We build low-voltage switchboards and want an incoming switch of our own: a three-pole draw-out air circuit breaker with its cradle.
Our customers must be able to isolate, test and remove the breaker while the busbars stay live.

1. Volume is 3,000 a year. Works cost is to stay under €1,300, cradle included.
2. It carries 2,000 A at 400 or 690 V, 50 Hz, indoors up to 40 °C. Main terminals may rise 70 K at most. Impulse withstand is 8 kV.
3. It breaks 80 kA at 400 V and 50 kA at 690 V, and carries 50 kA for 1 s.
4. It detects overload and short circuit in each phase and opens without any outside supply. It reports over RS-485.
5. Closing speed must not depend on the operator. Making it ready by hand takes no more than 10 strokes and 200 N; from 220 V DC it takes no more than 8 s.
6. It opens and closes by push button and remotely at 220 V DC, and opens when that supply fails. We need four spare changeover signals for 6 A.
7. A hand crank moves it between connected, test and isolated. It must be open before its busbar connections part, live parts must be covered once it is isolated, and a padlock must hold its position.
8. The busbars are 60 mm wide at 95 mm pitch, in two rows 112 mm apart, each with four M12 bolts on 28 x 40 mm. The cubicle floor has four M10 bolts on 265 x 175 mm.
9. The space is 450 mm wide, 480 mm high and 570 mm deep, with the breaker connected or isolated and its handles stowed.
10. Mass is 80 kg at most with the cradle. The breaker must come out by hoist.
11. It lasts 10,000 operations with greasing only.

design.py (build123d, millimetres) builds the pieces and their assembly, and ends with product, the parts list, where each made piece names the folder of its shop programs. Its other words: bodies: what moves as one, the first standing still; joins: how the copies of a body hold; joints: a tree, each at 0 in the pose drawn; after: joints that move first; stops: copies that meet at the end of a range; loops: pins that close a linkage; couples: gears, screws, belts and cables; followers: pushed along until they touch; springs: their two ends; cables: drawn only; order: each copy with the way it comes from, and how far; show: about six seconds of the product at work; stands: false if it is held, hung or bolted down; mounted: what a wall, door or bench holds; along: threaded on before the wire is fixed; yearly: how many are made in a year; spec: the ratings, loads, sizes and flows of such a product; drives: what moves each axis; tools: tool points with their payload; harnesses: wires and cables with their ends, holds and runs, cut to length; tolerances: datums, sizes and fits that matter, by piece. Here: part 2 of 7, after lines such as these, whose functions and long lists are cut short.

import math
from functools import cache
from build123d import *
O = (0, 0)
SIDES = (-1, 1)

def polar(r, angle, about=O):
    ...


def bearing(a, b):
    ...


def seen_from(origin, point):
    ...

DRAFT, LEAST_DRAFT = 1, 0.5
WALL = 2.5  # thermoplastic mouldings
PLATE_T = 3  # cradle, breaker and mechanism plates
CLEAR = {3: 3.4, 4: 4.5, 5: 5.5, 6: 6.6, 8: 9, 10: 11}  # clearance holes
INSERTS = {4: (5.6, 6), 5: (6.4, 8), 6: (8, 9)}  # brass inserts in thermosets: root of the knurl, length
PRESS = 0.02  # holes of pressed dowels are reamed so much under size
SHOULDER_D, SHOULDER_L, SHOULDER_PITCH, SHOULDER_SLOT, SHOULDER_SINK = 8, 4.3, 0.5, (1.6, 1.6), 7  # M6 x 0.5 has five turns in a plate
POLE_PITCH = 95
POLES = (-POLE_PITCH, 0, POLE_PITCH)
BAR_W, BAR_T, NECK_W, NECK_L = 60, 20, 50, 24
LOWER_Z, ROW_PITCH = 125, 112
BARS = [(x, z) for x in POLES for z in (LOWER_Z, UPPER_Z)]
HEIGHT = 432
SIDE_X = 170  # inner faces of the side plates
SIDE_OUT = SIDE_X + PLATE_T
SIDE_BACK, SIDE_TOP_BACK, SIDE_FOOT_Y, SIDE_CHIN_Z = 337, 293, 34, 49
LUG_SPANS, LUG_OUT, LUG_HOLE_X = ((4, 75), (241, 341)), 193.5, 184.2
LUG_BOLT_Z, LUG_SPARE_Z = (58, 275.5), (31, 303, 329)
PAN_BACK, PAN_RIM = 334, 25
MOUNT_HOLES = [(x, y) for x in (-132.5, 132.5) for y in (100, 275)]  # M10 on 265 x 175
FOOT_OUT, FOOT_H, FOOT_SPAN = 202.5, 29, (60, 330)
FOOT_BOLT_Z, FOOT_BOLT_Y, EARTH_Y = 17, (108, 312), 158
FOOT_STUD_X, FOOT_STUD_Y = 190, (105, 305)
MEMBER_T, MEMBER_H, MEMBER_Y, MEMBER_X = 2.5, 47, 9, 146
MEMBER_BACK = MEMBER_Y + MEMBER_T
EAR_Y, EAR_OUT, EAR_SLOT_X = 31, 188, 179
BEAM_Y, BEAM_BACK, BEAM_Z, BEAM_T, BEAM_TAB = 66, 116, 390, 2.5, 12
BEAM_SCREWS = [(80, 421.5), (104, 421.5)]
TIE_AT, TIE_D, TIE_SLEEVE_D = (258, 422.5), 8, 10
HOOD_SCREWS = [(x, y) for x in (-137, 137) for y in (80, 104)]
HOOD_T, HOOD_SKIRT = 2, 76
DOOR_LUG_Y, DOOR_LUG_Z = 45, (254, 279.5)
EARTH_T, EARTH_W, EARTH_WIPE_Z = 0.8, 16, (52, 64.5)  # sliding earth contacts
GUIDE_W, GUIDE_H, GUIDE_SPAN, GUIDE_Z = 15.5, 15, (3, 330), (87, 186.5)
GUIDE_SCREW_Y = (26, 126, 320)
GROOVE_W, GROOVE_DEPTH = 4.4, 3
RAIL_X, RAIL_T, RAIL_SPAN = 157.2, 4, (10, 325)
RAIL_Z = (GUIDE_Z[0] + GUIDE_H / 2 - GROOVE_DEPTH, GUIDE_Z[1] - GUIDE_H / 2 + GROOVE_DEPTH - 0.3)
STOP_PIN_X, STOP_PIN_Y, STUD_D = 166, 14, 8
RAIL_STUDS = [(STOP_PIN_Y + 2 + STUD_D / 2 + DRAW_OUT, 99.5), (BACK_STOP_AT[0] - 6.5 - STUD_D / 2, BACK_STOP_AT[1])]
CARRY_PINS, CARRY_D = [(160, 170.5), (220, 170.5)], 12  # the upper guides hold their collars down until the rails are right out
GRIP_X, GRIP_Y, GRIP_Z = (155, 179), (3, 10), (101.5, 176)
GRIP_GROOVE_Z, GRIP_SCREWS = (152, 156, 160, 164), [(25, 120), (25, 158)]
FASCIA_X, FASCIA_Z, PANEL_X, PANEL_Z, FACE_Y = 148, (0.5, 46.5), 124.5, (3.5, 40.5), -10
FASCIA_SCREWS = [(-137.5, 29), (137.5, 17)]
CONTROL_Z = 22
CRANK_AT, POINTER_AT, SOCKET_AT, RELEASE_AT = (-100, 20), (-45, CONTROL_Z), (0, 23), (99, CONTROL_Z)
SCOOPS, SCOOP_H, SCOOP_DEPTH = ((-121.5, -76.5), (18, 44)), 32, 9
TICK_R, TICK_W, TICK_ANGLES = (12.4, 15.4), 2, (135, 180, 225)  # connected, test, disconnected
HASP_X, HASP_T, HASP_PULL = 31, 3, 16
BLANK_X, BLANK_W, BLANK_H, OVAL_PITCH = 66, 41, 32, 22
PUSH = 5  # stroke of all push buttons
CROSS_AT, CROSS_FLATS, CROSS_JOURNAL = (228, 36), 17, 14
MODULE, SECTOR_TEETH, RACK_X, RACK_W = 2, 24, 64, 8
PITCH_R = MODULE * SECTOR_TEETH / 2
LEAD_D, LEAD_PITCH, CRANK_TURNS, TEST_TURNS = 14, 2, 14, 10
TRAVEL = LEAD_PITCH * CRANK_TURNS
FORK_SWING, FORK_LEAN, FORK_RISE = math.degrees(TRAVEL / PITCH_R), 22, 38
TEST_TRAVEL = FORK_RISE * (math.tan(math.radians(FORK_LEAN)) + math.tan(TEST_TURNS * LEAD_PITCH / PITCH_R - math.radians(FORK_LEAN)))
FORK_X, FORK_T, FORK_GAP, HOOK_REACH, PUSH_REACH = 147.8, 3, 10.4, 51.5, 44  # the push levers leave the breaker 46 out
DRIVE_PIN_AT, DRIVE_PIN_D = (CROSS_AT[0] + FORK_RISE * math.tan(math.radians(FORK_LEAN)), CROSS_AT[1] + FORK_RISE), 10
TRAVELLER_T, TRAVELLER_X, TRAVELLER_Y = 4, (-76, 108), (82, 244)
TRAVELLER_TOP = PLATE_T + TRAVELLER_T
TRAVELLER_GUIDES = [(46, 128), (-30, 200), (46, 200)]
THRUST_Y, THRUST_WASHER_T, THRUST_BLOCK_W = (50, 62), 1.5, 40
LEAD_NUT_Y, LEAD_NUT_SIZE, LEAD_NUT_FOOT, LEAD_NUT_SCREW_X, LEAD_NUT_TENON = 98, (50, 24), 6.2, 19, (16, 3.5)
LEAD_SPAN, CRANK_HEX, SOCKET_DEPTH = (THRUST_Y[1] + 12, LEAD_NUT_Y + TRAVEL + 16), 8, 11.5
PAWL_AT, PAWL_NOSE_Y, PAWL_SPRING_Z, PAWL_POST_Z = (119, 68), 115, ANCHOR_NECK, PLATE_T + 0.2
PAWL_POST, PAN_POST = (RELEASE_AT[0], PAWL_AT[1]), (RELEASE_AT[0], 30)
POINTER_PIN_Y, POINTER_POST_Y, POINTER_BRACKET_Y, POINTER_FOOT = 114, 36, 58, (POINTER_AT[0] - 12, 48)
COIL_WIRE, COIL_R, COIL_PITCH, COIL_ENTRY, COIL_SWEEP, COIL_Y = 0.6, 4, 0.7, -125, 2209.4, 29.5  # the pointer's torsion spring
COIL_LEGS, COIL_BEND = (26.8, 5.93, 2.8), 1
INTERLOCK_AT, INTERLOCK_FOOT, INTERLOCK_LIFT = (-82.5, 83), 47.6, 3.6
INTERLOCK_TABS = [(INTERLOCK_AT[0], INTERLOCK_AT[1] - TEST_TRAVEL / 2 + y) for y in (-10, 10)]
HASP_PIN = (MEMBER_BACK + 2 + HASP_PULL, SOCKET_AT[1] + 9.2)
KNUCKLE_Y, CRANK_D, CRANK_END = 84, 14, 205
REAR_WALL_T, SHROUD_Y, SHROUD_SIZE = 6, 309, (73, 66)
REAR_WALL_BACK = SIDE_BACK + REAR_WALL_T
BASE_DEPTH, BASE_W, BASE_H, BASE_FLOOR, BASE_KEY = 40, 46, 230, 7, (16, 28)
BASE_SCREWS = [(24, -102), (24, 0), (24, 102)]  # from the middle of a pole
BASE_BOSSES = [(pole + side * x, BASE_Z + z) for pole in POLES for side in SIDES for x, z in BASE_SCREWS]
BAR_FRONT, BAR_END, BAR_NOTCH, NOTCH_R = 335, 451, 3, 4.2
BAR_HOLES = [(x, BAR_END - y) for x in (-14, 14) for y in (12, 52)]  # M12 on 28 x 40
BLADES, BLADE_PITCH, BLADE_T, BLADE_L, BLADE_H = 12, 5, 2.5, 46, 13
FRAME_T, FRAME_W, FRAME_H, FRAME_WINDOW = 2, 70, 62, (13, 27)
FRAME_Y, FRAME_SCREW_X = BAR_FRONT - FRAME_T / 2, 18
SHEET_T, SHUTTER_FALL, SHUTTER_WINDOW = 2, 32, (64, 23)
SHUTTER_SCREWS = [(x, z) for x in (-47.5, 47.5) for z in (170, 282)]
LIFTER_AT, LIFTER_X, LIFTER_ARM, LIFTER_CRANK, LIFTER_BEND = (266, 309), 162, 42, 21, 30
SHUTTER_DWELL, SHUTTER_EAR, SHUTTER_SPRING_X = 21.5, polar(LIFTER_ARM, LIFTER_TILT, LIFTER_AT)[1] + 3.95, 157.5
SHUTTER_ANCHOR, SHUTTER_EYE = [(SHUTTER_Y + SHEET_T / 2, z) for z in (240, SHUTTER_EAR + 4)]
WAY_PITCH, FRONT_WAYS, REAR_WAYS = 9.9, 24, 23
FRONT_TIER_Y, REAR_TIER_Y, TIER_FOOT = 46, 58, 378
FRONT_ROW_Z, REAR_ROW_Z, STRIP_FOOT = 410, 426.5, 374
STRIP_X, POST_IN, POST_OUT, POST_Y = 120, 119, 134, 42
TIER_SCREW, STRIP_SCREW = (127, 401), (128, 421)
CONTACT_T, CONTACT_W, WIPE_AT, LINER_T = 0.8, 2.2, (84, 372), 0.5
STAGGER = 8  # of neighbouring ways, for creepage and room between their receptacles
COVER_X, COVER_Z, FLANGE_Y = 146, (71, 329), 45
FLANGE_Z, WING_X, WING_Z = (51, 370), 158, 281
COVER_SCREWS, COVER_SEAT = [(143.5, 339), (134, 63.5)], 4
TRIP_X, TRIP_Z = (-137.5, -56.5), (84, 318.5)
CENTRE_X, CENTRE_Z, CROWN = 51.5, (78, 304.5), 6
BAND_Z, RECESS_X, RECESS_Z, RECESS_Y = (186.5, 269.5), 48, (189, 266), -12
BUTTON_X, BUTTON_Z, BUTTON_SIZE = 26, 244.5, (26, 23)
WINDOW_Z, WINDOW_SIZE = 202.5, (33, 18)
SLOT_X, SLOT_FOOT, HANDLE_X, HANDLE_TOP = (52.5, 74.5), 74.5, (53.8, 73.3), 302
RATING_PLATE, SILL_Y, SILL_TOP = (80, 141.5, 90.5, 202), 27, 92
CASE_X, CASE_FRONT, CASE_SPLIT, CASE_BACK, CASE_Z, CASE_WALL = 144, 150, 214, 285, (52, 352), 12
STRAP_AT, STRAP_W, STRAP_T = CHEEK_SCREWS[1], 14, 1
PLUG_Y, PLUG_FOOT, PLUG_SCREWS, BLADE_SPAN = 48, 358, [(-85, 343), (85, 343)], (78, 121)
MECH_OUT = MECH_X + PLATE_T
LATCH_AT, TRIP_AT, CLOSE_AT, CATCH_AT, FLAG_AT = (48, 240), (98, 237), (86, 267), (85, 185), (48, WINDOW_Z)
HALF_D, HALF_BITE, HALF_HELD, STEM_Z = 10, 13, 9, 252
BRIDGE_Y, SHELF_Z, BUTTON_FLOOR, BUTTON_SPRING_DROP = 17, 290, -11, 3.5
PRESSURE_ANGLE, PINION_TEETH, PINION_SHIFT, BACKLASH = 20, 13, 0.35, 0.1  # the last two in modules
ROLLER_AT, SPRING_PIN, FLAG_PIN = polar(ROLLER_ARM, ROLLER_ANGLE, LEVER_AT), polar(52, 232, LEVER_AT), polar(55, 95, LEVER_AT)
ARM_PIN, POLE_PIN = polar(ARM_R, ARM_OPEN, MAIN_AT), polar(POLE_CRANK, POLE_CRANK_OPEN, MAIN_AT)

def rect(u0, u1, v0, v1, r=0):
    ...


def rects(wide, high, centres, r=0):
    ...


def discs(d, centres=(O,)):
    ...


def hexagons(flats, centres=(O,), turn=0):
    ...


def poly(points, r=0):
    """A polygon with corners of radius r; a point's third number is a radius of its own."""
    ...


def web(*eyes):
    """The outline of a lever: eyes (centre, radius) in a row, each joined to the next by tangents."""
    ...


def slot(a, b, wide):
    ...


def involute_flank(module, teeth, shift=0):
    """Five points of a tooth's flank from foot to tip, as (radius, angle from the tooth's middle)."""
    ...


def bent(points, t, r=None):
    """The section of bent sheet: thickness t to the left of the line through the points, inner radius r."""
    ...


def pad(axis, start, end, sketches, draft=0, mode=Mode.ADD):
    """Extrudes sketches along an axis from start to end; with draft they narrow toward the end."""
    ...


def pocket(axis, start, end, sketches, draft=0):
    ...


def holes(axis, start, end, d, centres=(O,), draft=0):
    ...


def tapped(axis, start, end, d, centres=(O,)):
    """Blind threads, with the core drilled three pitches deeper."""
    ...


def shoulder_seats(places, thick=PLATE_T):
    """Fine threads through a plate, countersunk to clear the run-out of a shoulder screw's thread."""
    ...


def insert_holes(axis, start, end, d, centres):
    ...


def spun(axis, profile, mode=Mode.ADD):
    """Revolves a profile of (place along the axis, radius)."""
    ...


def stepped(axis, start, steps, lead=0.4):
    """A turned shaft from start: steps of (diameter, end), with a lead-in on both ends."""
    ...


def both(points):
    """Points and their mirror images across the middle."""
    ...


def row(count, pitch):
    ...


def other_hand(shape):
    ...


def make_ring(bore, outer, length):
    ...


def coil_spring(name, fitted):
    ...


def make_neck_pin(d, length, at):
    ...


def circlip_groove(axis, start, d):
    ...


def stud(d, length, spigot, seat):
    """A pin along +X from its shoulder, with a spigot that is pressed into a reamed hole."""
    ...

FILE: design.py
def make_base_pan():
    flat, nose = SIDE_X - 3 * PLATE_T, MEMBER_X - 3 * MEMBER_T
    with BuildPart() as part:
        pad("Y", 48, PAN_BACK - 10, bent([(-SIDE_X, PAN_RIM), (-SIDE_X, 0), (SIDE_X, 0), (SIDE_X, PAN_RIM)], PLATE_T))
        pad("Z", 0, PLATE_T, [rect(-flat, flat, EAR_Y + MEMBER_T, PAN_BACK), rect(-nose, nose, MEMBER_BACK, 48)])
        holes("Z", 0, PLATE_T, CLEAR[10], MOUNT_HOLES)
        shoulder_seats(standing(PLATE_T, [*TRAVELLER_GUIDES, PAWL_AT]))
        holes("Z", 0, PLATE_T, 6 - PRESS, [PAN_POST])
        holes("Z", 0, PLATE_T, 4, [POINTER_FOOT])
        pocket("Z", 0, PLATE_T, rects(PLATE_T + 0.2, 10.2, INTERLOCK_TABS))
        holes("X", -SIDE_X, SIDE_X, 6, [(y, FOOT_BOLT_Z) for y in FOOT_BOLT_Y])
        holes("X", -SIDE_X, SIDE_X, CLEAR[8], [(EARTH_Y, FOOT_BOLT_Z)])
    return part.part


def make_front_member():
    with BuildPart() as part:
        pad("Z", 0, MEMBER_H, bent([(-EAR_OUT, EAR_Y), (-MEMBER_X, EAR_Y), (-MEMBER_X, MEMBER_Y), (MEMBER_X, MEMBER_Y), (MEMBER_X, EAR_Y), (EAR_OUT, EAR_Y)], MEMBER_T))
        ends = part.edges().filter_by(Axis.Y).group_by(Axis.X)
        fillet(ends[0] + ends[-1], 3)
        for side in SIDES:
            pocket("Y", MEMBER_Y, EAR_Y - 2 * MEMBER_T, rect(side * 136, side * 150, MEMBER_H - 7, MEMBER_H))  # clear of the fascia's round corners
            pocket("Y", EAR_Y, EAR_Y + MEMBER_T, rects(3.5, 29, [(side * EAR_SLOT_X, 24.5)], 1))
        for d, centres in ((CRANK_D + 0.5, [CRANK_AT]), (5.2, [POINTER_AT]), (18.4, [SOCKET_AT]), (6.3, [RELEASE_AT]), (4, FASCIA_SCREWS)):
            holes("Y", MEMBER_Y, MEMBER_BACK, d, centres)
        pocket("Y", MEMBER_Y, MEMBER_BACK, rects(HASP_T + 0.4, 24.4, [(HASP_X, 25.5)]))
    return part.part


@cache
def make_right_foot():
    with BuildPart() as part:
        pad("Y", *FOOT_SPAN, bent([(0, FOOT_H), O, (FOOT_OUT - SIDE_OUT, 0)], PLATE_T))
        holes("X", 0, PLATE_T, CLEAR[6], [(y, FOOT_BOLT_Z) for y in FOOT_BOLT_Y])
        holes("X", 0, PLATE_T, CLEAR[8], [(EARTH_Y, FOOT_BOLT_Z)])
        with Locations(*[Location((FOOT_STUD_X - SIDE_OUT, y, 0), (180, 0, 0)) for y in FOOT_STUD_Y]):
            CounterSinkHole(3.6, 5.6, PLATE_T, 90)
    return part.part


def make_left_foot():
    return other_hand(make_right_foot())


def make_top_beam():
    flat, wing = SIDE_X - 3 * BEAM_T, BEAM_Y + 3 * BEAM_T
    with BuildPart() as part:
        pad("X", -flat, flat, bent([(BEAM_BACK, HEIGHT), (BEAM_Y, HEIGHT), (BEAM_Y, BEAM_Z)], BEAM_T))
        pad("Y", wing, BEAM_BACK, bent([(SIDE_X, 413), (SIDE_X, HEIGHT), (-SIDE_X, HEIGHT), (-SIDE_X, 413)], BEAM_T))
        pad("Y", BEAM_Y, BEAM_Y + BEAM_T, [rect(-SIDE_X, SIDE_X, BEAM_Z, HEIGHT - 2 * BEAM_T - 1), rect(-SIDE_OUT, SIDE_OUT, BEAM_Z, BEAM_Z + BEAM_TAB)])
        holes("X", -SIDE_X, SIDE_X, 5, BEAM_SCREWS)
        holes("Z", HEIGHT, HEIGHT - BEAM_T, CLEAR[4], HOOD_SCREWS)
        holes("Y", BEAM_Y, BEAM_Y + BEAM_T, 4, both([STRIP_SCREW, (138, STRIP_SCREW[1])]))
        pocket("Y", BEAM_Y, BEAM_Y + BEAM_T, rects(12, 18, both([(136.5, 402)]), 5))
    return part.part


def make_tie_rod():
    with BuildPart() as part:
        stepped("X", -SIDE_X, [(TIE_D, SIDE_X)])
        for side in SIDES:
            tapped("X", side * SIDE_X, side * (SIDE_X - 10), 5)
    return part.part


def make_tie_sleeve():  # keeps the chutes' exhaust off the earthed rod
    return make_ring(TIE_D + 0.1, TIE_SLEEVE_D, 2 * SIDE_X - 1)


def make_arc_hood():
    back = SIDE_TOP_BACK - 0.5
    with BuildPart() as part:
        pad("Z", 0, HOOD_T, rect(-150, 150, 73, back, 1.5), DRAFT)
        pad("Z", 0, -HOOD_SKIRT, rect(-150, 150, back - 3.4, back, 1.5), LEAST_DRAFT)  # keeps the arc gas off the bars
        pad("Z", 0, -24, rects(2.6, 22, [(x, back - 13) for x in row(4, POLE_PITCH)], 1), DRAFT)
        holes("Z", 0, HOOD_T, CLEAR[4], HOOD_SCREWS)
        pocket("Z", 0, HOOD_T, rects(64, 6, [(x, 210 + y) for x in POLES for y in row(6, 13)], 2.5), DRAFT)
    return part.part


def make_door_lug():
    low, high = DOOR_LUG_Z
    with BuildPart() as part:
        pad("Z", low, high, bent([(-11, 0), O, (0, 24)], 1.5))
        pocket("Y", 0, 1.5, poly([(-11, low), (-11, low + 6), (-5, low)]))
    return part.part


@cache
def make_earth_contact():
    """A leaf under the head of the earth stud; its shoe wipes the breaker's side plate in all three positions."""
    root, face, (low, high) = SIDE_X - PLATE_T, CASE_X + PLATE_T, EARTH_WIPE_Z
    with BuildPart() as part:
        pad("Y", -EARTH_W / 2, EARTH_W / 2, bent([(root, FOOT_BOLT_Z - 8), (root, 30), (face + EARTH_T, low), (face + EARTH_T, high)], EARTH_T, 2))
        pad("Z", low + 4, high, bent([(face + 3, 16), (face, 10), (face, -10), (face + 3, -16)], EARTH_T, 2))
        holes("X", root, root - EARTH_T, 8.4, [(0, FOOT_BOLT_Z)])
    return part.part


# ---- Guides and rails
@cache
def make_rail_guide():
    groove_x = RAIL_X + RAIL_T / 2 - SIDE_X
    with BuildPart() as part:
        pad("Y", *GUIDE_SPAN, rect(-GUIDE_W, 0, -GUIDE_H / 2, GUIDE_H / 2, 0.5))
        pocket("Y", *GUIDE_SPAN, rects(GROOVE_W, 2 * GROOVE_DEPTH, [(groove_x, side * GUIDE_H / 2) for side in SIDES]))
        holes("X", 0, -GUIDE_W, 5, [(y, 0) for y in GUIDE_SCREW_Y])
        holes("Z", -GUIDE_H, GUIDE_H, 4 - PRESS, [(STOP_PIN_X - SIDE_X, STOP_PIN_Y)])
    return part.part


@cache
def make_rail():
    with BuildPart() as part:
        pad("X", -RAIL_T / 2, RAIL_T / 2, rect(*RAIL_SPAN, *RAIL_Z, 4))
        pocket("X", -RAIL_T, RAIL_T, [slot((y, z + 0.1), (y, z + 30), CARRY_D + 0.2) for y, z in CARRY_PINS])
        holes("X", -RAIL_T, RAIL_T, 6, RAIL_STUDS)
        holes("X", -RAIL_T, RAIL_T, 4, GRIP_SCREWS)
    return part.part


@cache
def make_rail_stud():
    return stud(STUD_D, 7.5, 6, RAIL_T)


@cache
def make_right_grip():
    (inner, outer), (front, back), (low, high) = GRIP_X, GRIP_Y, GRIP_Z
    fin = RAIL_X + RAIL_T
    with BuildPart() as part:
        pad("Y", back, front, rect(inner, outer, low, high, 1.2), DRAFT)
        pocket("Y", back, front + 3, rect(inner + 2, outer - 2, low + 2, high - 2, 0.6), DRAFT)
        pad("X", fin, fin + 3, poly([(front + 2, low + 8.5), (33, low + 9, 1), (33, high - 9, 1), (front + 2, high - 8.5)]))  # between two slides
        holes("X", fin, fin + 3, CLEAR[4], GRIP_SCREWS)
        pocket("X", inner, outer, discs(2, [(front, z) for z in GRIP_GROOVE_Z]))
    return part.part


def make_left_grip():
    return other_hand(make_right_grip())


# ---- Fascia and its controls
def fascia_openings():
    with BuildPart(mode=Mode.PRIVATE) as openings:
        pad("Y", FACE_Y, WALL, [discs(20, [CRANK_AT]), *rects(HASP_T + 0.8, SCOOP_H, [(HASP_X, CONTROL_Z)])])
    return openings.part


def make_fascia():
    low, high = FASCIA_Z
    radius = SCOOP_H**2 / (8 * SCOOP_DEPTH) + SCOOP_DEPTH / 2
    scoop_axis = (FACE_Y + SCOOP_DEPTH - radius, CONTROL_Z)
    wells = ((POINTER_AT, 22.8, -4, 10.4), (RELEASE_AT, 21, -0.5, 11.5))  # place, bore, floor, hole
    with BuildPart() as part:
        pad("Y", MEMBER_Y, 0, poly([(-FASCIA_X, low, 2), (FASCIA_X, low, 2), (FASCIA_X, high, 9), (-FASCIA_X, high, 9)]), DRAFT)
        pad("Y", 0, FACE_Y, rect(-PANEL_X, PANEL_X, *PANEL_Z, 1.5), DRAFT)
        pocket("Y", MEMBER_Y, WALL, poly([(WALL - FASCIA_X, low + WALL, 1), (FASCIA_X - WALL, low + WALL, 1), (FASCIA_X - WALL, high - WALL, 6.5), (WALL - FASCIA_X, high - WALL, 6.5)]), DRAFT)
        pocket("Y", WALL, FACE_Y + WALL, rect(WALL - PANEL_X, PANEL_X - WALL, PANEL_Z[0] + 2, PANEL_Z[1] - 2, 1), DRAFT)
        for left, right in SCOOPS:
            for wall, front, mode in ((2, FACE_Y + 1, Mode.ADD), (0, FACE_Y, Mode.SUBTRACT)):
                with BuildPart(mode=mode):
                    pad("X", left - wall, right + wall, discs(2 * (radius + wall), [scoop_axis]))
                    pad("Y", front, MEMBER_Y, rect(left - wall, right + wall, PANEL_Z[0] + 1, PANEL_Z[1] - 1), DRAFT, Mode.INTERSECT)
        for at, bore, floor, hole in wells:
            pad("Y", FACE_Y + 1, floor + WALL, discs(bore + 2.6, [at]), DRAFT)
            holes("Y", FACE_Y, floor, bore, [at], DRAFT)
            holes("Y", floor, floor + WALL, hole, [at])
        pocket("Y", FACE_Y, FACE_Y + 0.4, [Pos(POINTER_AT) * rect(*TICK_R, -TICK_W / 2, TICK_W / 2).rotate(Axis.Z, angle) for angle in TICK_ANGLES])
        pad("Y", FACE_Y + 1, 0, discs(22.5, [SOCKET_AT]), DRAFT)
        holes("Y", FACE_Y, 0, 18.5, [SOCKET_AT], DRAFT)
        add(fascia_openings(), mode=Mode.SUBTRACT)
        pocket("Y", FACE_Y, FACE_Y + 0.8, rects(BLANK_W, BLANK_H, [(BLANK_X, CONTROL_Z)], 0.5))
        ovals = [(BLANK_X + x, CONTROL_Z) for x in row(2, OVAL_PITCH)]  # seats for two key locks
        pad("Y", FACE_Y + 1, 6, rects(18.1, 25.1, ovals, 8.8), DRAFT)
        pad("Y", FACE_Y + 1, 1.5, rects(3, 7, [(RELEASE_AT[0] - 12.4, CONTROL_Z)]) + rects(4.5, 18, [(SCOOPS[1][1] + 3, CONTROL_Z)]), DRAFT)
        pocket("Y", FACE_Y, 6 - WALL, rects(15.5, 22.5, ovals, 7.5), DRAFT)
        holes("Y", 0, 6, 4, [(x, z - 4) for x, z in ovals])
        pad("Y", 1, MEMBER_Y, discs(17.4, FASCIA_SCREWS), DRAFT)
        holes("Y", 0, MEMBER_Y - WALL, 11, FASCIA_SCREWS, DRAFT)
        holes("Y", 0, MEMBER_Y, CLEAR[4], FASCIA_SCREWS)
    return part.part


def make_pointer():
    with BuildPart() as part:
        pad("Y", -4.3, -7.5, discs(22), DRAFT)
        pad("Y", -7.5, -12.5, rects(21, 4, [O], 1.5), 5)
        pad("Y", -4.3, MEMBER_Y - 0.2, discs(10), LEAST_DRAFT)
        holes("Y", MEMBER_Y, 2, 5.3, draft=LEAST_DRAFT)
        holes("Y", 2, -3.5, 5)
    return part.part


def make_pointer_shaft():
    with BuildPart() as part:
        stepped("Y", -3, [(5.05, MEMBER_BACK + 0.2), (6, POINTER_PIN_Y + 5)])  # knurled under the pointer
        holes("X", -3, 3, 2 - PRESS, [(POINTER_PIN_Y, 0), (POINTER_POST_Y, 0)])
    return part.part


def make_pointer_bracket():
    with BuildPart() as part:
        pad("X", -19, 8, bent([(POINTER_FOOT[1] - 6, 0), (POINTER_BRACKET_Y + 2, 0), (POINTER_BRACKET_Y + 2, 27)], 2))
        holes("Y", POINTER_BRACKET_Y, POINTER_BRACKET_Y + 2, 6.3, [(0, POINTER_AT[1] - PLATE_T)])
        holes("Z", 0, 2, CLEAR[4], [(POINTER_FOOT[0] - POINTER_AT[0], POINTER_FOOT[1])])
    return part.part


def pointer_spring_path():
    """From the leg on the pan, six coils round the shaft, to the hook behind the shaft's post."""
    def point(at, y):
        return Vector(at[0], y, at[1])

    foot, arm, hook = COIL_LEGS
    leaving, back = COIL_ENTRY - COIL_SWEEP, COIL_Y + COIL_PITCH * COIL_SWEEP / 360
    entry, outlet = polar(COIL_R, COIL_ENTRY), polar(COIL_R, leaving)
    corner = polar(arm + COIL_BEND, leaving - 90, outlet)
    return [point(polar(foot, COIL_ENTRY + 90, entry), COIL_Y), point(entry, COIL_Y), point(outlet, back), point(corner, back), point(corner, back + COIL_BEND + hook)]


def make_pointer_spring():
    toe, entry, outlet, corner, tip = pointer_spring_path()
    half = COIL_WIRE / 2
    with BuildPart() as part:
        spun("Y", [(entry.Y - half - 0.02, COIL_R - half - 0.02), (outlet.Y + half + 0.02, COIL_R - half - 0.02), (outlet.Y + half + 0.02, COIL_R + half + 0.02), (entry.Y - half - 0.02, COIL_R + half + 0.02)])
        for points in ((entry, toe), (outlet, corner, tip)):
            with BuildLine() as leg:
                FilletPolyline(*points, radius=COIL_BEND) if len(points) > 2 else Line(*points)
            with BuildSketch(Plane(points[0], z_dir=points[1] - points[0])):
                Circle(half)
            sweep(path=leg.line)
    return part.part


def make_pointer_ramp():
    connected, test, out = (POINTER_PIN_Y - turns * LEAD_PITCH for turns in (0, TEST_TURNS, CRANK_TURNS))
    with BuildPart() as part:
        pad("X", 0, 1.5, poly([(out - 4, 0), (connected + 5, 0), (connected + 5, 17.05), (connected - 2, 17.05), (test, 13.9), (out + 0.5, 8.5), (out - 4, 8.5)]))
    return part.part


def make_release_button():
    with BuildPart() as part:
        pad("Y", 2, -13, discs(11), LEAST_DRAFT)
        fillet(part.edges().sort_by(Axis.Y)[0], 1.2)
        pad("Y", 2, MEMBER_Y - PUSH, discs(15))
        holes("Y", MEMBER_Y - PUSH, -10, 6.16, draft=LEAST_DRAFT)
    return part.part


def make_release_rod():
    with BuildPart() as part:
        stepped("Y", -10, [(6, PAWL_POST[1] - 3)])  # knurled in the button
    return part.part


def make_padlock_slide():
    tail = HASP_PIN[0] + 7
    with BuildPart() as part:
        pad("X", -HASP_T / 2, HASP_T / 2, poly([(FACE_Y, 6.5, 2), (MEMBER_Y, 6.5), (MEMBER_Y, 13.5), (tail, 13.5, 2), (tail, 37.5, 2), (FACE_Y, 37.5, 2)]))
        holes("X", -HASP_T, HASP_T, 8, [(4, CONTROL_Z)])
        holes("X", -HASP_T, HASP_T, 4 - PRESS, [HASP_PIN])
    return part.part


def make_crank_grip():
    half, nose, neck = CRANK_D / 2, -8 - KNUCKLE_Y, MEMBER_Y - KNUCKLE_Y
    with BuildPart() as part:
        spun("Y", [(nose, 0), (nose, 7), (nose + 1, 8), (neck, 8), (neck, half), (half - 0.2, half, half - 0.3), (half - 0.2, 0)])
        pocket("X", -2.6, 2.6, rect(-half - 0.1, half, -CRANK_D, CRANK_D))
        holes("X", -CRANK_D, CRANK_D, 4 - PRESS)
    return part.part


def make_crank_shank():
    half, end = CRANK_D / 2, CRANK_END - KNUCKLE_Y
    with BuildPart() as part:
        stepped("Y", -half, [(CRANK_D, 20), (10, end - 14)])
        pad("Y", end - 14, end, hexagons(CRANK_HEX - 0.1, turn=30))
        for side in SIDES:
            pocket("X", side * 2.5, side * half, rect(-half, half + 0.2, -half, half))
        pocket("X", -half, half, rect(-half - 1, 1, -1, half + 1) - discs(CRANK_D + 2, [(1, -1.02)]))  # the square corner below stops it straight
        holes("X", -half, half, 4.1)
    return part.part


def make_crank_tube():
    return make_ring(15, 18, 110)


# ---- Racking drive
def make_racking_screw():
    (front, back), (start, end) = THRUST_Y, LEAD_SPAN
    with BuildPart() as part:
        stepped("Y", 0.5, [(18, HASP_PIN[0] - 4), (LEAD_D, HASP_PIN[0] + 4), (18, front - 1.1), (LEAD_D - 0.04, start - 4), (11, start), (LEAD_D, end)], 0.8)
        circlip_groove("Y", back + THRUST_WASHER_T + 0.1, LEAD_D)
        pocket("Y", 0.5, 0.5 + SOCKET_DEPTH, hexagons(CRANK_HEX + 0.1, turn=30))  # socket for the crank's 8 mm hexagon
        holes("Y", 0.5, SOCKET_DEPTH + 4, CRANK_HEX + 0.2)
        pocket("X", -9, 9, rect(MEMBER_BACK - 0.5, HASP_PIN[0], LEAD_D / 2, 10))  # the hasp's pin locks on this flat
    return part.part


def make_thrust_block():
    with BuildPart() as part:
        pad("Y", 0, THRUST_Y[1] - THRUST_Y[0], rect(-THRUST_BLOCK_W / 2, THRUST_BLOCK_W / 2, PLATE_T - SOCKET_AT[1], 15))
        holes("Y", 0, THRUST_Y[1] - THRUST_Y[0], LEAD_D + 2)
    return part.part


def make_racking_nut():
    foot, (wide, long), (tenon, deep) = TRAVELLER_TOP - SOCKET_AT[1], LEAD_NUT_SIZE, LEAD_NUT_TENON
    with BuildPart() as part:
        pad("Y", -long / 2, long / 2, [rect(-13, 13, foot, 12), rect(-wide / 2, wide / 2, foot, foot + LEAD_NUT_FOOT)])
        pad("Z", foot, foot - deep, discs(tenon))  # this spigot, not the screws, drives the plate
        holes("Y", -long / 2, long / 2, LEAD_D)
        holes("Z", foot, 0, CLEAR[5], both([(LEAD_NUT_SCREW_X, 0)]))
    return part.part


def make_travelling_plate():
    (left, right), (front, back) = TRAVELLER_X, TRAVELLER_Y
    with BuildPart() as part:
        pad("Z", 0, TRAVELLER_T, poly([(left, front), (right, front), (right, 128), (-left, 150), (-left, back), (left, back)], 3))
        pocket("Z", 0, TRAVELLER_T, [slot((x, y - 0.15), (x, y - TRAVEL + 0.15), SHOULDER_D + 0.2) for x, y in TRAVELLER_GUIDES])
        pocket("Z", 0, TRAVELLER_T, rects(9, 3, [(right, PAWL_NOSE_Y - turns * LEAD_PITCH) for turns in (0, TEST_TURNS, CRANK_TURNS)]))
        holes("Z", 0, TRAVELLER_T, 5, both([(LEAD_NUT_SCREW_X, LEAD_NUT_Y)]))
        holes("Z", 0, TRAVELLER_T, LEAD_NUT_TENON[0] + 0.2, [(0, LEAD_NUT_Y)])
    return part.part


@cache
def make_rack():
    pitch, flank = math.pi * MODULE, math.tan(math.radians(PRESSURE_ANGLE))
    mouth, root = pitch / 4 + 0.05 + MODULE * flank, pitch / 4 + 0.05 - 1.25 * MODULE * flank
    with BuildPart() as part:
        pad("X", -RACK_W / 2, RACK_W / 2, rect(-7 * pitch, 2 * pitch, TRAVELLER_TOP + PITCH_R - CROSS_AT[1], MODULE))
        pocket("X", -RACK_W, RACK_W, [poly([(y - mouth, MODULE), (y - root, -1.25 * MODULE), (y + root, -1.25 * MODULE), (y + mouth, MODULE)]) for y in (k * pitch for k in range(-6, 2))])
    return part.part


@cache
def make_gear_sector():
    flank, root, step = involute_flank(MODULE, SECTOR_TEETH), PITCH_R - 1.25 * MODULE, 360 / SECTOR_TEETH
    first, last = -90 - 5.5 * step, -90 + 1.5 * step
    with BuildPart() as part:
        with BuildSketch(mode=Mode.PRIVATE) as tooth:
            with BuildLine():
                rise, fall = [Spline(*[polar(r, side * angle) for r, angle in flank]) for side in SIDES]
                ThreePointArc(rise @ 1, (PITCH_R + MODULE, 0), fall @ 1)
                Polyline(rise @ 0, *[polar(root - 1, side * flank[0][1]) for side in SIDES], fall @ 0)
            make_face()
        pad("X", -3, 3, [discs(28), discs(2 * root) & poly([O, polar(40, first), polar(40, (first + last) / 2), polar(40, last)])])
        pad("X", -3, 3, [tooth.sketch.rotate(Axis.Z, -90 + k * step) for k in range(-5, 2)])
        pocket("X", -3, 3, hexagons(CROSS_FLATS + 0.1, turn=-FORK_LEAN))
    return part.part


def make_cross_shaft():
    with BuildPart() as part:
        stepped("X", -SIDE_OUT, [(CROSS_JOURNAL - 0.1, SIDE_OUT)])
        pad("X", 0.3 - SIDE_X, SIDE_X - 0.3, hexagons(CROSS_FLATS))
    return part.part


@cache
def make_push_lever():
    edge = DRIVE_PIN_D / 2
    with BuildPart() as part:
        pad("X", -FORK_T / 2, FORK_T / 2, [discs(32), poly([(-10, 10), (16, 0), (17, 28, 20), (12, PUSH_REACH, 3), (edge, PUSH_REACH, 2), (edge, 27, 4)])])
        pocket("X", -FORK_T, FORK_T, hexagons(CROSS_FLATS + 0.1))
    return part.part


@cache
def make_draw_hook():
    edge = DRIVE_PIN_D / 2 - FORK_GAP  # it dips under the pin when disconnected, and meets it with its flank
    with BuildPart() as part:
        pad("X", -FORK_T / 2, FORK_T / 2, [discs(32), poly([(10, 10), (edge, 27, 4), (edge, HOOK_REACH, 1), (-13, HOOK_REACH - 2, 3), (-18, 30, 20), (-16, 0)])])
        pocket("X", -FORK_T, FORK_T, hexagons(CROSS_FLATS + 0.1))
    return part.part


def make_position_pawl():
    post, nose = seen_from(PAWL_AT, PAWL_POST), seen_from(PAWL_AT, (TRAVELLER_X[1] - 3, PAWL_NOSE_Y))
    with BuildPart() as part:
        pad("Z", 0, TRAVELLER_T, web((post, 6.5), (O, 8.5), ((-4, nose[1]), 5)))
        pad("Z", 0, TRAVELLER_T, poly([(nose[0], nose[1] - 1.2), (-4, nose[1] - 1.4), (-4, nose[1] + 1.4), (nose[0], nose[1] + 0.4)]))
        holes("Z", 0, TRAVELLER_T, SHOULDER_D + 0.1)
        holes("Z", 0, TRAVELLER_T, 6 - PRESS, [post])
    return part.part


def make_pawl_post():
    return make_neck_pin(6, 24, PAWL_SPRING_Z - PAWL_POST_Z)


def make_interlock_cam():
    """Its hump lifts the interlock rod, and so holds the breaker tripped, between connected and test."""
    end, top = TEST_TRAVEL / 2 - 1.5, INTERLOCK_FOOT + INTERLOCK_LIFT
    half = [(end, PLATE_T), (end, INTERLOCK_FOOT), (end - 5.5, top, 3)]
    with BuildPart() as part:
        pad("X", -PLATE_T / 2, PLATE_T / 2, [poly(half + [(-y, *rest) for y, *rest in half[::-1]]), *rects(10, PLATE_T, both([(10, PLATE_T / 2 + 0.5)]))])
    return part.part


# ---- Rear contacts and shutter
def make_rear_wall():
    edge, ear = 177.5, 194.5
    half = [(edge, 20), (edge, 39), (ear, 39), (ear, 81), (edge, 99), (edge, 235), (ear, 251), (ear, 309), (edge, 309), (edge, 336)]
    (wide, high), sunk, mouth = SHROUD_SIZE, INSERTS[6][1], SHROUD_Y - SIDE_BACK
    with BuildPart() as part:
        pad("Y", 0, REAR_WALL_T, poly(half + [(-x, z) for x, z in half[::-1]], 2), DRAFT)
        pad("Y", REAR_WALL_T, 26, rects(320, 6, [(0, z) for z in (30, 60, 302, 326)], 2) + rects(6, 296, both([(155, 178)]), 2), DRAFT)  # ribs
        pad("Y", 0, mouth, [*rects(wide + 7, high + 7, BARS, 5), discs(14, SHUTTER_SCREWS)], DRAFT)
        pad("Y", 0, -8, discs(16, BASE_BOSSES), DRAFT)
        pocket("Y", mouth, REAR_WALL_T, rects(wide, high, BARS, 2), DRAFT)
        insert_holes("Y", mouth, mouth + sunk, 6, SHUTTER_SCREWS)
        holes("Y", mouth + sunk, -4, CLEAR[6], SHUTTER_SCREWS, DRAFT)
        holes("Y", 0, REAR_WALL_T, CLEAR[8], both([(LUG_HOLE_X, z) for z in LUG_BOLT_Z]), DRAFT)
        insert_holes("Y", REAR_WALL_T, REAR_WALL_T - sunk - 2, 6, BASE_BOSSES)
    return part.part


@cache
def make_base_half():
    rows, wall = row(2, ROW_PITCH), 4.5
    with BuildPart() as part:
        pad("Y", 0, BASE_DEPTH, rect(0, BASE_W, -BASE_H / 2, BASE_H / 2, 2), LEAST_DRAFT)
        spans = ((-BASE_H / 2 + wall, rows[0] - 35), (rows[0] + 35, rows[1] - 35), (rows[1] + 35, BASE_H / 2 - wall))
        pocket("Y", 0, BASE_KEY[0], rects(SHROUD_SIZE[0], 60, [(0, z) for z in rows], 2), DRAFT)  # rooms of the clusters
        pocket("Y", BASE_DEPTH, BASE_KEY[0] + 6, rects(BASE_W - 2 * wall, 15, [(BASE_W / 2, z + side * 23) for z in rows for side in SIDES], 3), DRAFT)
        pocket("Y", BASE_DEPTH, BASE_FLOOR, [rect(wall, BASE_W - wall, *span, 3) for span in spans], DRAFT)
        pocket("Y", BASE_DEPTH, 0, rects(BAR_W - 2 * BAR_NOTCH + 1, BAR_T + 0.9, [(0, z) for z in rows]), LEAST_DRAFT)
        pocket("Y", BASE_DEPTH, BASE_KEY[1], rects(BAR_W + 1, BAR_T + 0.9, [(0, z) for z in rows]), LEAST_DRAFT)  # leaves a key for the bar's notch
        holes("Y", 0, BASE_FLOOR, CLEAR[6] + 0.3, BASE_SCREWS, DRAFT)
    return part.part


@cache
def make_rear_bar():
    key = REAR_WALL_BACK + sum(BASE_KEY) / 2 - BAR_FRONT
    with BuildPart() as part:
        pad("Y", 0, BAR_END - BAR_FRONT, rects(BAR_W, BAR_T, [O]))
        pocket("Z", -BAR_T, BAR_T, rects(2 * (BAR_NOTCH + NOTCH_R), BASE_KEY[1] - BASE_KEY[0] + 0.1, both([(BAR_W / 2, key)]), NOTCH_R))
        holes("Z", -BAR_T, BAR_T, 13, [(x, y - BAR_FRONT) for x, y in BAR_HOLES])
        tapped("Y", 0, 10, 4, both([(FRAME_SCREW_X, 0)]))
    return part.part


@cache
def make_cluster_frame():
    low, high = FRAME_WINDOW
    with BuildPart() as part:
        pad("Y", -FRAME_T / 2, FRAME_T / 2, rects(FRAME_W, FRAME_H, [O], 3))
        for side in SIDES:
            pocket("Y", -FRAME_T, FRAME_T, [rect(x - 1.4, x + 1.4, side * (low - 1.5), side * high) for x in row(BLADES, BLADE_PITCH)])
            pocket("Y", -FRAME_T, FRAME_T, rect(-30, 30, side * (low + 6), side * high))
        holes("Y", -FRAME_T, FRAME_T, CLEAR[4], both([(FRAME_SCREW_X, 0)]))
    return part.part


@cache
def make_cluster_blade():
    half = [(1.3, 2.2), (1.3, 0.6), (11, 0.6), (14, 0), (18, 0), (BLADE_L / 2, 3), (BLADE_L / 2, BLADE_H + 1), (19, BLADE_H + 1), (18, BLADE_H)]
    with BuildPart() as part:
        pad("X", -BLADE_T / 2, BLADE_T / 2, poly(half + [(-y, z) for y, z in half[::-1]]))
    return part.part


@cache
def make_cluster_spring():
    thick = 0.6
    crown = FRAME_WINDOW[1] - BAR_T / 2 - BLADE_H - thick
    with BuildPart() as part:
        pad("X", -29.5, 29.5, bent([(-17.5, 0), (-14.5, 0), (-3, crown), (3, crown), (14.5, 0), (17.5, 0)], thick, 3))
        pocket("Z", -1, 5, rects(1, 14, [(x, y) for x in row(BLADES - 1, BLADE_PITCH) for y in (-11.5, 11.5)]))  # one leaf for each blade
    return part.part


def make_shield():
    with BuildPart() as part:
        pad("Y", 0, SHEET_T, rect(-140, 140, 76, 294, 4))
        pocket("Y", 0, SHEET_T, rects(*SHUTTER_WINDOW, BARS, 1.5))
        holes("Y", 0, SHEET_T, 6.2, SHUTTER_SCREWS)
    return part.part


def make_shutter():
    half = [(140, 96), (140, SHUTTER_EAR), (LIFTER_X + 5, SHUTTER_EAR), (LIFTER_X + 5, SHUTTER_EAR + 14)]
    with BuildPart() as part:
        pad("Y", 0, SHEET_T, poly(half + [(-x, z) for x, z in half[::-1]], 1.5))
        pocket("Y", 0, SHEET_T, rects(*SHUTTER_WINDOW, BARS, 1.5))
        pocket("Y", 0, SHEET_T, [slot((x, z), (x, z + SHUTTER_FALL), SHOULDER_D + 0.3) for x, z in SHUTTER_SCREWS])
        holes("Y", 0, SHEET_T, 3, both([(SHUTTER_SPRING_X, SHUTTER_EYE[1])]))  # for the springs that draw it shut
    return part.part


@cache
def make_shutter_lever():
    pin = polar(LIFTER_CRANK, -LIFTER_BEND)
    with BuildPart() as part:
        pad("X", -PLATE_T / 2, PLATE_T / 2, web((pin, 7), (O, 9), ((LIFTER_ARM - 14, -3), 3), ((LIFTER_ARM, 0), 4)))
        holes("X", -PLATE_T, PLATE_T, 10.1)
        holes("X", -PLATE_T, PLATE_T, 6, [pin])
    return part.part


@cache
def make_shutter_lever_pin():
    return stud(STUD_D, LIFTER_X - CASE_X - 0.6, 6, PLATE_T)


@cache
def make_shutter_lever_pivot():
    inner = LIFTER_X - SIDE_X
    with BuildPart() as part:
        stepped("X", inner - 3.5, [(9.95, inner + PLATE_T + 0.1), (14, 0), (8, 13)])
        circlip_groove("X", inner - 1.1, 10)
    return part.part


@cache
def make_spring_stud():
    neck = SIDE_X - SHUTTER_SPRING_X
    with BuildPart() as part:
        stepped("X", 0, [(12, 1.5), (6, neck - 3.2), (4, neck + 3.2), (6, neck + 4.7)])
    return part.part


# ---- Control terminals
def terminal_tier(face, back, ways, screw_z, top):
    """A comb of terminal seats with barriers between them, cored from behind."""
    pad("Y", back, face, rect(-STRIP_X, STRIP_X, TIER_FOOT, top - 1), LEAST_DRAFT)
    pad("Y", back, face - 8, [rect(x - 0.95, x + 0.95, screw_z - 6, top) for x in row(ways + 1, WAY_PITCH)], LEAST_DRAFT)
    pocket("Y", back, face + WALL, [rect(x - 3.6, x + 3.6, TIER_FOOT + 2, top - 3) for x in row(ways, WAY_PITCH)], DRAFT)
    holes("Y", face, face + WALL, 4.8, [(x, screw_z) for x in row(ways, WAY_PITCH)])


def make_rear_terminal_tier():
    with BuildPart() as part:
        terminal_tier(REAR_TIER_Y, BEAM_Y - LINER_T, REAR_WAYS, REAR_ROW_Z, 435.5)
        for side in SIDES:
            pad("Y", BEAM_Y - LINER_T, REAR_TIER_Y, poly([(side * x, z) for x, z in ((118, 382), (132, 382), (132, 410), (136, 412), (136, 433), (118, 433))], 1), LEAST_DRAFT)
            hollow = ((114.3, 384), (130.3, 384), (130.3, 396), (128.5, 398), (123.8, 398), (123.8, 404), (128.5, 404), (130.3, 406), (130.3, 413.5), (134.4, 413.5), (134.4, 431), (114.3, 431))
            pocket("Y", BEAM_Y, REAR_TIER_Y + WALL, poly([(side * x, z) for x, z in hollow], 1), LEAST_DRAFT)
        pad("Y", REAR_TIER_Y + WALL, BEAM_Y - LINER_T, discs(7.6, both([STRIP_SCREW])), LEAST_DRAFT)
        holes("Y", BEAM_Y, REAR_TIER_Y, CLEAR[4], both([STRIP_SCREW]), LEAST_DRAFT)
        holes("Y", REAR_TIER_Y, BEAM_Y, 4, both([TIER_SCREW]))
    return part.part


def make_terminal_liner():  # between the terminal screws and the earthed beam
    with BuildPart() as part:
        pad("Y", -LINER_T, 0, poly([(side * x, z) for side in SIDES for x, z in ((STRIP_X, BEAM_Z - 6), (STRIP_X, 413), (135.5, 413), (135.5, HEIGHT))[::side]], 1))
        holes("Y", -LINER_T, 0, CLEAR[4], both([STRIP_SCREW]))
    return part.part

def make_front_terminal_tier():
    with BuildPart() as part:
        terminal_tier(FRONT_TIER_Y, REAR_TIER_Y - CONTACT_T, FRONT_WAYS, FRONT_ROW_Z, 417.5)
        for side in SIDES:
            pad("Y", REAR_TIER_Y, POST_Y, poly([(side * POST_IN, STRIP_FOOT), (side * POST_OUT, STRIP_FOOT, 2.5), (side * POST_OUT, 408, 2.5), (side * POST_IN, 408)]), LEAST_DRAFT)
            pocket("Y", REAR_TIER_Y, POST_Y + 3 + WALL, rect(side * (POST_IN + 1.3), side * (POST_OUT - 1.5), 395.9, 406.5, 1), LEAST_DRAFT)
        pad("Y", POST_Y + 3 + WALL, REAR_TIER_Y, discs(7, both([TIER_SCREW])), LEAST_DRAFT)
        holes("Y", REAR_TIER_Y, POST_Y, CLEAR[4], both([TIER_SCREW]), LEAST_DRAFT)
        holes("Y", POST_Y, POST_Y + 3, 9, both([TIER_SCREW]), DRAFT)
        holes("Y", POST_Y, REAR_TIER_Y - WALL, 7.5, both([(TIER_SCREW[0], 391)]), DRAFT)
        pocket("Y", REAR_TIER_Y, FRONT_TIER_Y + WALL, rects(1.8, 11, both([(POST_IN + 2.2, 392)])), LEAST_DRAFT)
        pocket("Y", POST_Y, REAR_TIER_Y - WALL, rects(9.5, 9, both([(TIER_SCREW[0], 380.7)]), 0.6), DRAFT)
    return part.part


def make_number_plate():
    back = FRONT_TIER_Y - CONTACT_T
    with BuildPart() as part:
        pad("Y", back, POST_Y, rect(0.2 - POST_IN, POST_IN - 0.2, STRIP_FOOT, 403.5), DRAFT)
        pad("Y", POST_Y, POST_Y - 2.5, rect(0.5 - POST_IN, POST_IN - 0.5, 395.5, 403.3), DRAFT)
        pocket("Y", POST_Y - 2.5, POST_Y - 1.6, rects(3.4, 4.4, [(x, 398.7) for x in row(FRONT_WAYS + REAR_WAYS, WAY_PITCH / 2)]), DRAFT)
        pocket("Y", back, POST_Y, rect(3 - STRIP_X, STRIP_X - 3, 397.5, 401.3), DRAFT)
        pad("Y", back, FRONT_TIER_Y, rects(5, 14, [(x, 388) for x in row(FRONT_WAYS - 1, WAY_PITCH)]))  # weld lands
    return part.part


def control_contact(face, screw_z, stagger=0):
    """A tapped terminal plate whose tail springs on a blade of the plug."""
    wipe_y, wipe_z = WIPE_AT[0] + stagger, WIPE_AT[1]
    front, knee = face - CONTACT_T, TIER_FOOT - 2
    with BuildPart() as part:
        pad("X", -CONTACT_W / 2, CONTACT_W / 2, bent([(front, screw_z), (front, knee), (wipe_y - 6, knee), (wipe_y - 1.5, wipe_z), (wipe_y + 1.5, wipe_z), (wipe_y + 5, wipe_z + 2)], CONTACT_T, 2))
        pad("Y", front, face, rects(7.4, 10, [(0, screw_z - 0.5)]))
        pad("Y", face, face + 1, discs(3 + CONTACT_T, [(0, screw_z)]))
        holes("Y", front, face + 1, 3, [(0, screw_z)])
    return part.part


@cache
def make_front_contact():
    return control_contact(FRONT_TIER_Y, FRONT_ROW_Z)


@cache
def make_rear_contact():
    return control_contact(REAR_TIER_Y, REAR_ROW_Z, STAGGER)


# ---- Front cover
def cover_outline(inset):
    half = [(COVER_X + 1 - inset, FLANGE_Z[0] - 1 + inset), (COVER_X + 1 - inset, WING_Z - 1 + inset), (WING_X + 1 - inset, WING_Z - 1 + inset), (WING_X + 1 - inset, FLANGE_Z[1] + 0.5 - inset)]
    return poly(half + [(-x, z) for x, z in half[::-1]], 1.2)


def crown(inset):
    low, high = CENTRE_Z
    with BuildSketch(mode=Mode.PRIVATE) as sketch:
        with BuildLine():
            arc = ThreePointArc((FACE_Y - 0.8 + inset, low + inset), (FACE_Y - CROWN + inset, (low + high) / 2), (FACE_Y - 0.8 + inset, high - inset))
            Polyline(arc @ 1, (FACE_Y + 5, high - inset), (FACE_Y + 5, low + inset), arc @ 0)
        make_face()
    return sketch.sketch


def crowned(inset):
    with BuildPart(mode=Mode.PRIVATE) as body:
        pad("X", -CENTRE_X - 1, CENTRE_X + 1, crown(inset))
        pad("Y", FACE_Y + 5, FACE_Y - CROWN - 1, rect(inset - CENTRE_X, CENTRE_X - inset, *COVER_Z), DRAFT, Mode.INTERSECT)
    return body.part


def strap_notch():  # for the earth strap
    with BuildPart(mode=Mode.PRIVATE) as notch:
        pad("X", COVER_X - 3, COVER_X + 2, discs(2 * STRAP_W, [(CASE_FRONT + 4, STRAP_AT[1])]))
    return notch.part


def make_front_cover():
    wall, (slot_left, slot_right) = 3, SLOT_X
    inner = FACE_Y + wall
    scoop = Plane(origin=(slot_right + 14, FACE_Y - 5.5, 255.5), z_dir=(-1, 0.2, -0.55))  # finger hollow beside the handle
    windows, buttons = both([(BUTTON_X, WINDOW_Z)]), both([(BUTTON_X, BUTTON_Z)])
    with BuildPart() as part:
        pad("Y", CASE_FRONT - 0.3, FLANGE_Y, cover_outline(0), LEAST_DRAFT)
        pad("Y", FLANGE_Y, FACE_Y, rect(-COVER_X, COVER_X, COVER_Z[0] - 0.5, COVER_Z[1] + 0.5, 1.5), LEAST_DRAFT)
        add(crowned(0))
        pocket("Y", CASE_FRONT, FLANGE_Y + wall, cover_outline(wall), LEAST_DRAFT)
        pocket("Y", FLANGE_Y + wall, inner, rect(wall - COVER_X, COVER_X - wall, COVER_Z[0] + 2.5, COVER_Z[1] - 2.5, 1), LEAST_DRAFT)
        add(crowned(wall), mode=Mode.SUBTRACT)
        # Button field, sunk into the crown
        pad("Y", RECESS_Y + wall, RECESS_Y - 1.3, rect(-RECESS_X - 2, RECESS_X + 2, RECESS_Z[0] - 2, RECESS_Z[1] + 2), DRAFT)
        pocket("Y", FACE_Y - CROWN, RECESS_Y, rect(-RECESS_X, RECESS_X, *RECESS_Z), 15)
        pad("Y", RECESS_Y + wall, -3, rects(WINDOW_SIZE[0] + 3, WINDOW_SIZE[1] + 3, windows), 8)
        pocket("Y", RECESS_Y, -3, rects(*WINDOW_SIZE, windows), 14)
        pad("Y", RECESS_Y + wall, -3, rects(BUTTON_SIZE[0] + 4.8, BUTTON_SIZE[1] + 4.8, buttons, 3), DRAFT)  # these collars guide the buttons
        pocket("Y", RECESS_Y, -3, rects(BUTTON_SIZE[0] + 0.8, BUTTON_SIZE[1] + 0.8, buttons, 1), DRAFT)
        # Well of the charging handle
        pad("Y", inner, 42, rect(slot_left - WALL, slot_right + WALL, COVER_Z[0] + 1, CENTRE_Z[1] + WALL), LEAST_DRAFT)
        pocket("Y", FACE_Y, 43, rect(slot_left, slot_right, SLOT_FOOT, CENTRE_Z[1]), LEAST_DRAFT)
        pad("Y", SILL_Y, SILL_Y + WALL, rect(slot_left - 1, slot_right + 1, SLOT_FOOT - 1, SILL_TOP))  # shuts it under the hub
        for radius, front, edge, mode in ((9.5 + WALL, inner, slot_right + 1, Mode.ADD), (9.5, FACE_Y - 1, slot_right - 5, Mode.SUBTRACT)):
            with BuildPart(mode=mode):
                with Locations(scoop):
                    Sphere(radius, arc_size1=-90, arc_size2=0, align=(Align.CENTER, Align.CENTER, Align.MAX))
                    Cylinder(radius, 28, align=(Align.CENTER, Align.CENTER, Align.MIN))
                pad("Y", front, FLANGE_Y, rect(edge, COVER_X, *COVER_Z), mode=Mode.INTERSECT)
        # Trip unit window, seams and the rating plate's seat
        pocket("Y", FACE_Y, inner, rect(*TRIP_X, *TRIP_Z, 0.6), DRAFT)
        pocket("Y", FACE_Y - 1, FACE_Y + 0.6, rect(TRIP_X[1] - 1, COVER_X, CENTRE_Z[1] + 0.1, CENTRE_Z[1] + 1.1))
        for z, floor in zip(BAND_Z, (FACE_Y - CROWN + 0.7, FACE_Y - 2.8)):
            pocket("Y", FACE_Y - CROWN - 1, floor, rects(2 * CENTRE_X + 1, 1, [(0, z)]))
        pocket("Y", FACE_Y, FACE_Y + 0.4, rect(*RATING_PLATE, 1))
        pocket("Y", CASE_FRONT, PLUG_Y - 0.3, rect(-STRIP_X - 2.5, STRIP_X + 2.5, PLUG_FOOT - 2, STRIP_FOOT), LEAST_DRAFT)
        pad("Y", PLUG_Y - 0.5, PLUG_Y + 6, rect(-STRIP_X, STRIP_X, PLUG_FOOT - wall, PLUG_FOOT), LEAST_DRAFT)  # carries the front of the control plug
        pocket("Y", CASE_FRONT, FLANGE_Y + wall + 0.5, rects(12, 12, [(INTERLOCK_AT[0], FLANGE_Z[0])]), LEAST_DRAFT)  # for the interlock rod and its cam
        add(strap_notch(), mode=Mode.SUBTRACT)
        # Screw wells
        seat = FLANGE_Y + COVER_SEAT
        pad("Y", FLANGE_Y + wall, seat + wall, discs(16, both(COVER_SCREWS)), DRAFT)
        holes("Y", FLANGE_Y, seat, 11.5, both(COVER_SCREWS), DRAFT)
        holes("Y", seat, seat + wall, CLEAR[5], both(COVER_SCREWS))
    return part.part


@cache
def make_cover_pillar():
    length = CASE_FRONT - FLANGE_Y - COVER_SEAT - 3
    with BuildPart() as part:
        stepped("Z", -9, [(6, -2), (4.6, 1)], 0.6)
        pad("Z", 0, length, hexagons(10))
        tapped("Z", length, length - 10, 5)
    return part.part


@cache
def make_push_button():
    wide, high = BUTTON_SIZE
    face, stem = RECESS_Y - 2, (0, STEM_Z - BUTTON_Z)
    with BuildPart() as part:
        pad("Y", 0, face, rects(wide, high, [O], 1.2), LEAST_DRAFT)
        pocket("Y", 0, BUTTON_FLOOR, rects(wide - 4, high - 4, [O], 0.8), LEAST_DRAFT)
        pad("Y", BUTTON_FLOOR, BRIDGE_Y - PUSH, [*rects(7.4, 7.4, [stem], 1.5), discs(4.4, [(0, -BUTTON_SPRING_DROP)])], LEAST_DRAFT)
        holes("Y", BRIDGE_Y - PUSH, -2.5, 4.19, [stem], LEAST_DRAFT)
        holes("Y", -2.5, BUTTON_FLOOR, 3.7, [stem], LEAST_DRAFT)
        with Locations(Location((0, face - 33, 0), (90, 0, 0))):
            Sphere(34, mode=Mode.SUBTRACT)
    return part.part


def make_button_spring():
    return coil_spring("Button spring", BRIDGE_Y - BUTTON_FLOOR)


def button_stem(reach):
    with BuildPart() as part:
        stepped("Y", -2, [(4.03, BRIDGE_Y - PUSH), (4, BRIDGE_Y + WALL), (7, reach - 2)])
    return part.part


def make_open_stem():
    return button_stem(TRIP_AT[0])


def make_close_stem():
    return button_stem(CLOSE_AT[0])


def flag(pin, nearest, farthest, slot_end, *arms):
    """A rocker with a two-field face, slotted for the pin that it follows."""
    radius, way, web_x = FLAG_AT[0] + 2, bearing(FLAG_AT, pin), MECH_OUT + 0.1
    fan = poly([O, polar(70, 170), polar(70, 211)])
    pad("X", web_x, web_x + 4, [discs(2 * radius) & fan, web((O, 8), (polar(farthest, way), 7)), *arms], DRAFT)
    pad("X", web_x, BUTTON_X - 15, (discs(2 * radius) - discs(2 * radius - 2 * WALL)) & fan, LEAST_DRAFT)
    pocket("X", web_x + 4, web_x, slot(polar(nearest, way), polar(slot_end, way), 6.4), DRAFT)
    holes("X", web_x + 4, web_x, SHOULDER_D + 0.3, draft=DRAFT)


def make_charge_flag():
    way = bearing(FLAG_AT, FLAG_PIN)
    with BuildPart() as part:
        flag(FLAG_PIN, 54, 79, 89)
        pocket("X", MECH_OUT + 5, MECH_OUT, poly([polar(54, way), polar(95, way), polar(95, way + 12), polar(54, way + 12)]), DRAFT)  # its face's weight holds the tail under the pin
    return part.part


def make_contact_flag():
    with BuildPart() as part:
        flag(ARM_PIN, 57, 67, 68)
        mirror(about=Plane.YZ, mode=Mode.REPLACE)
    return part.part
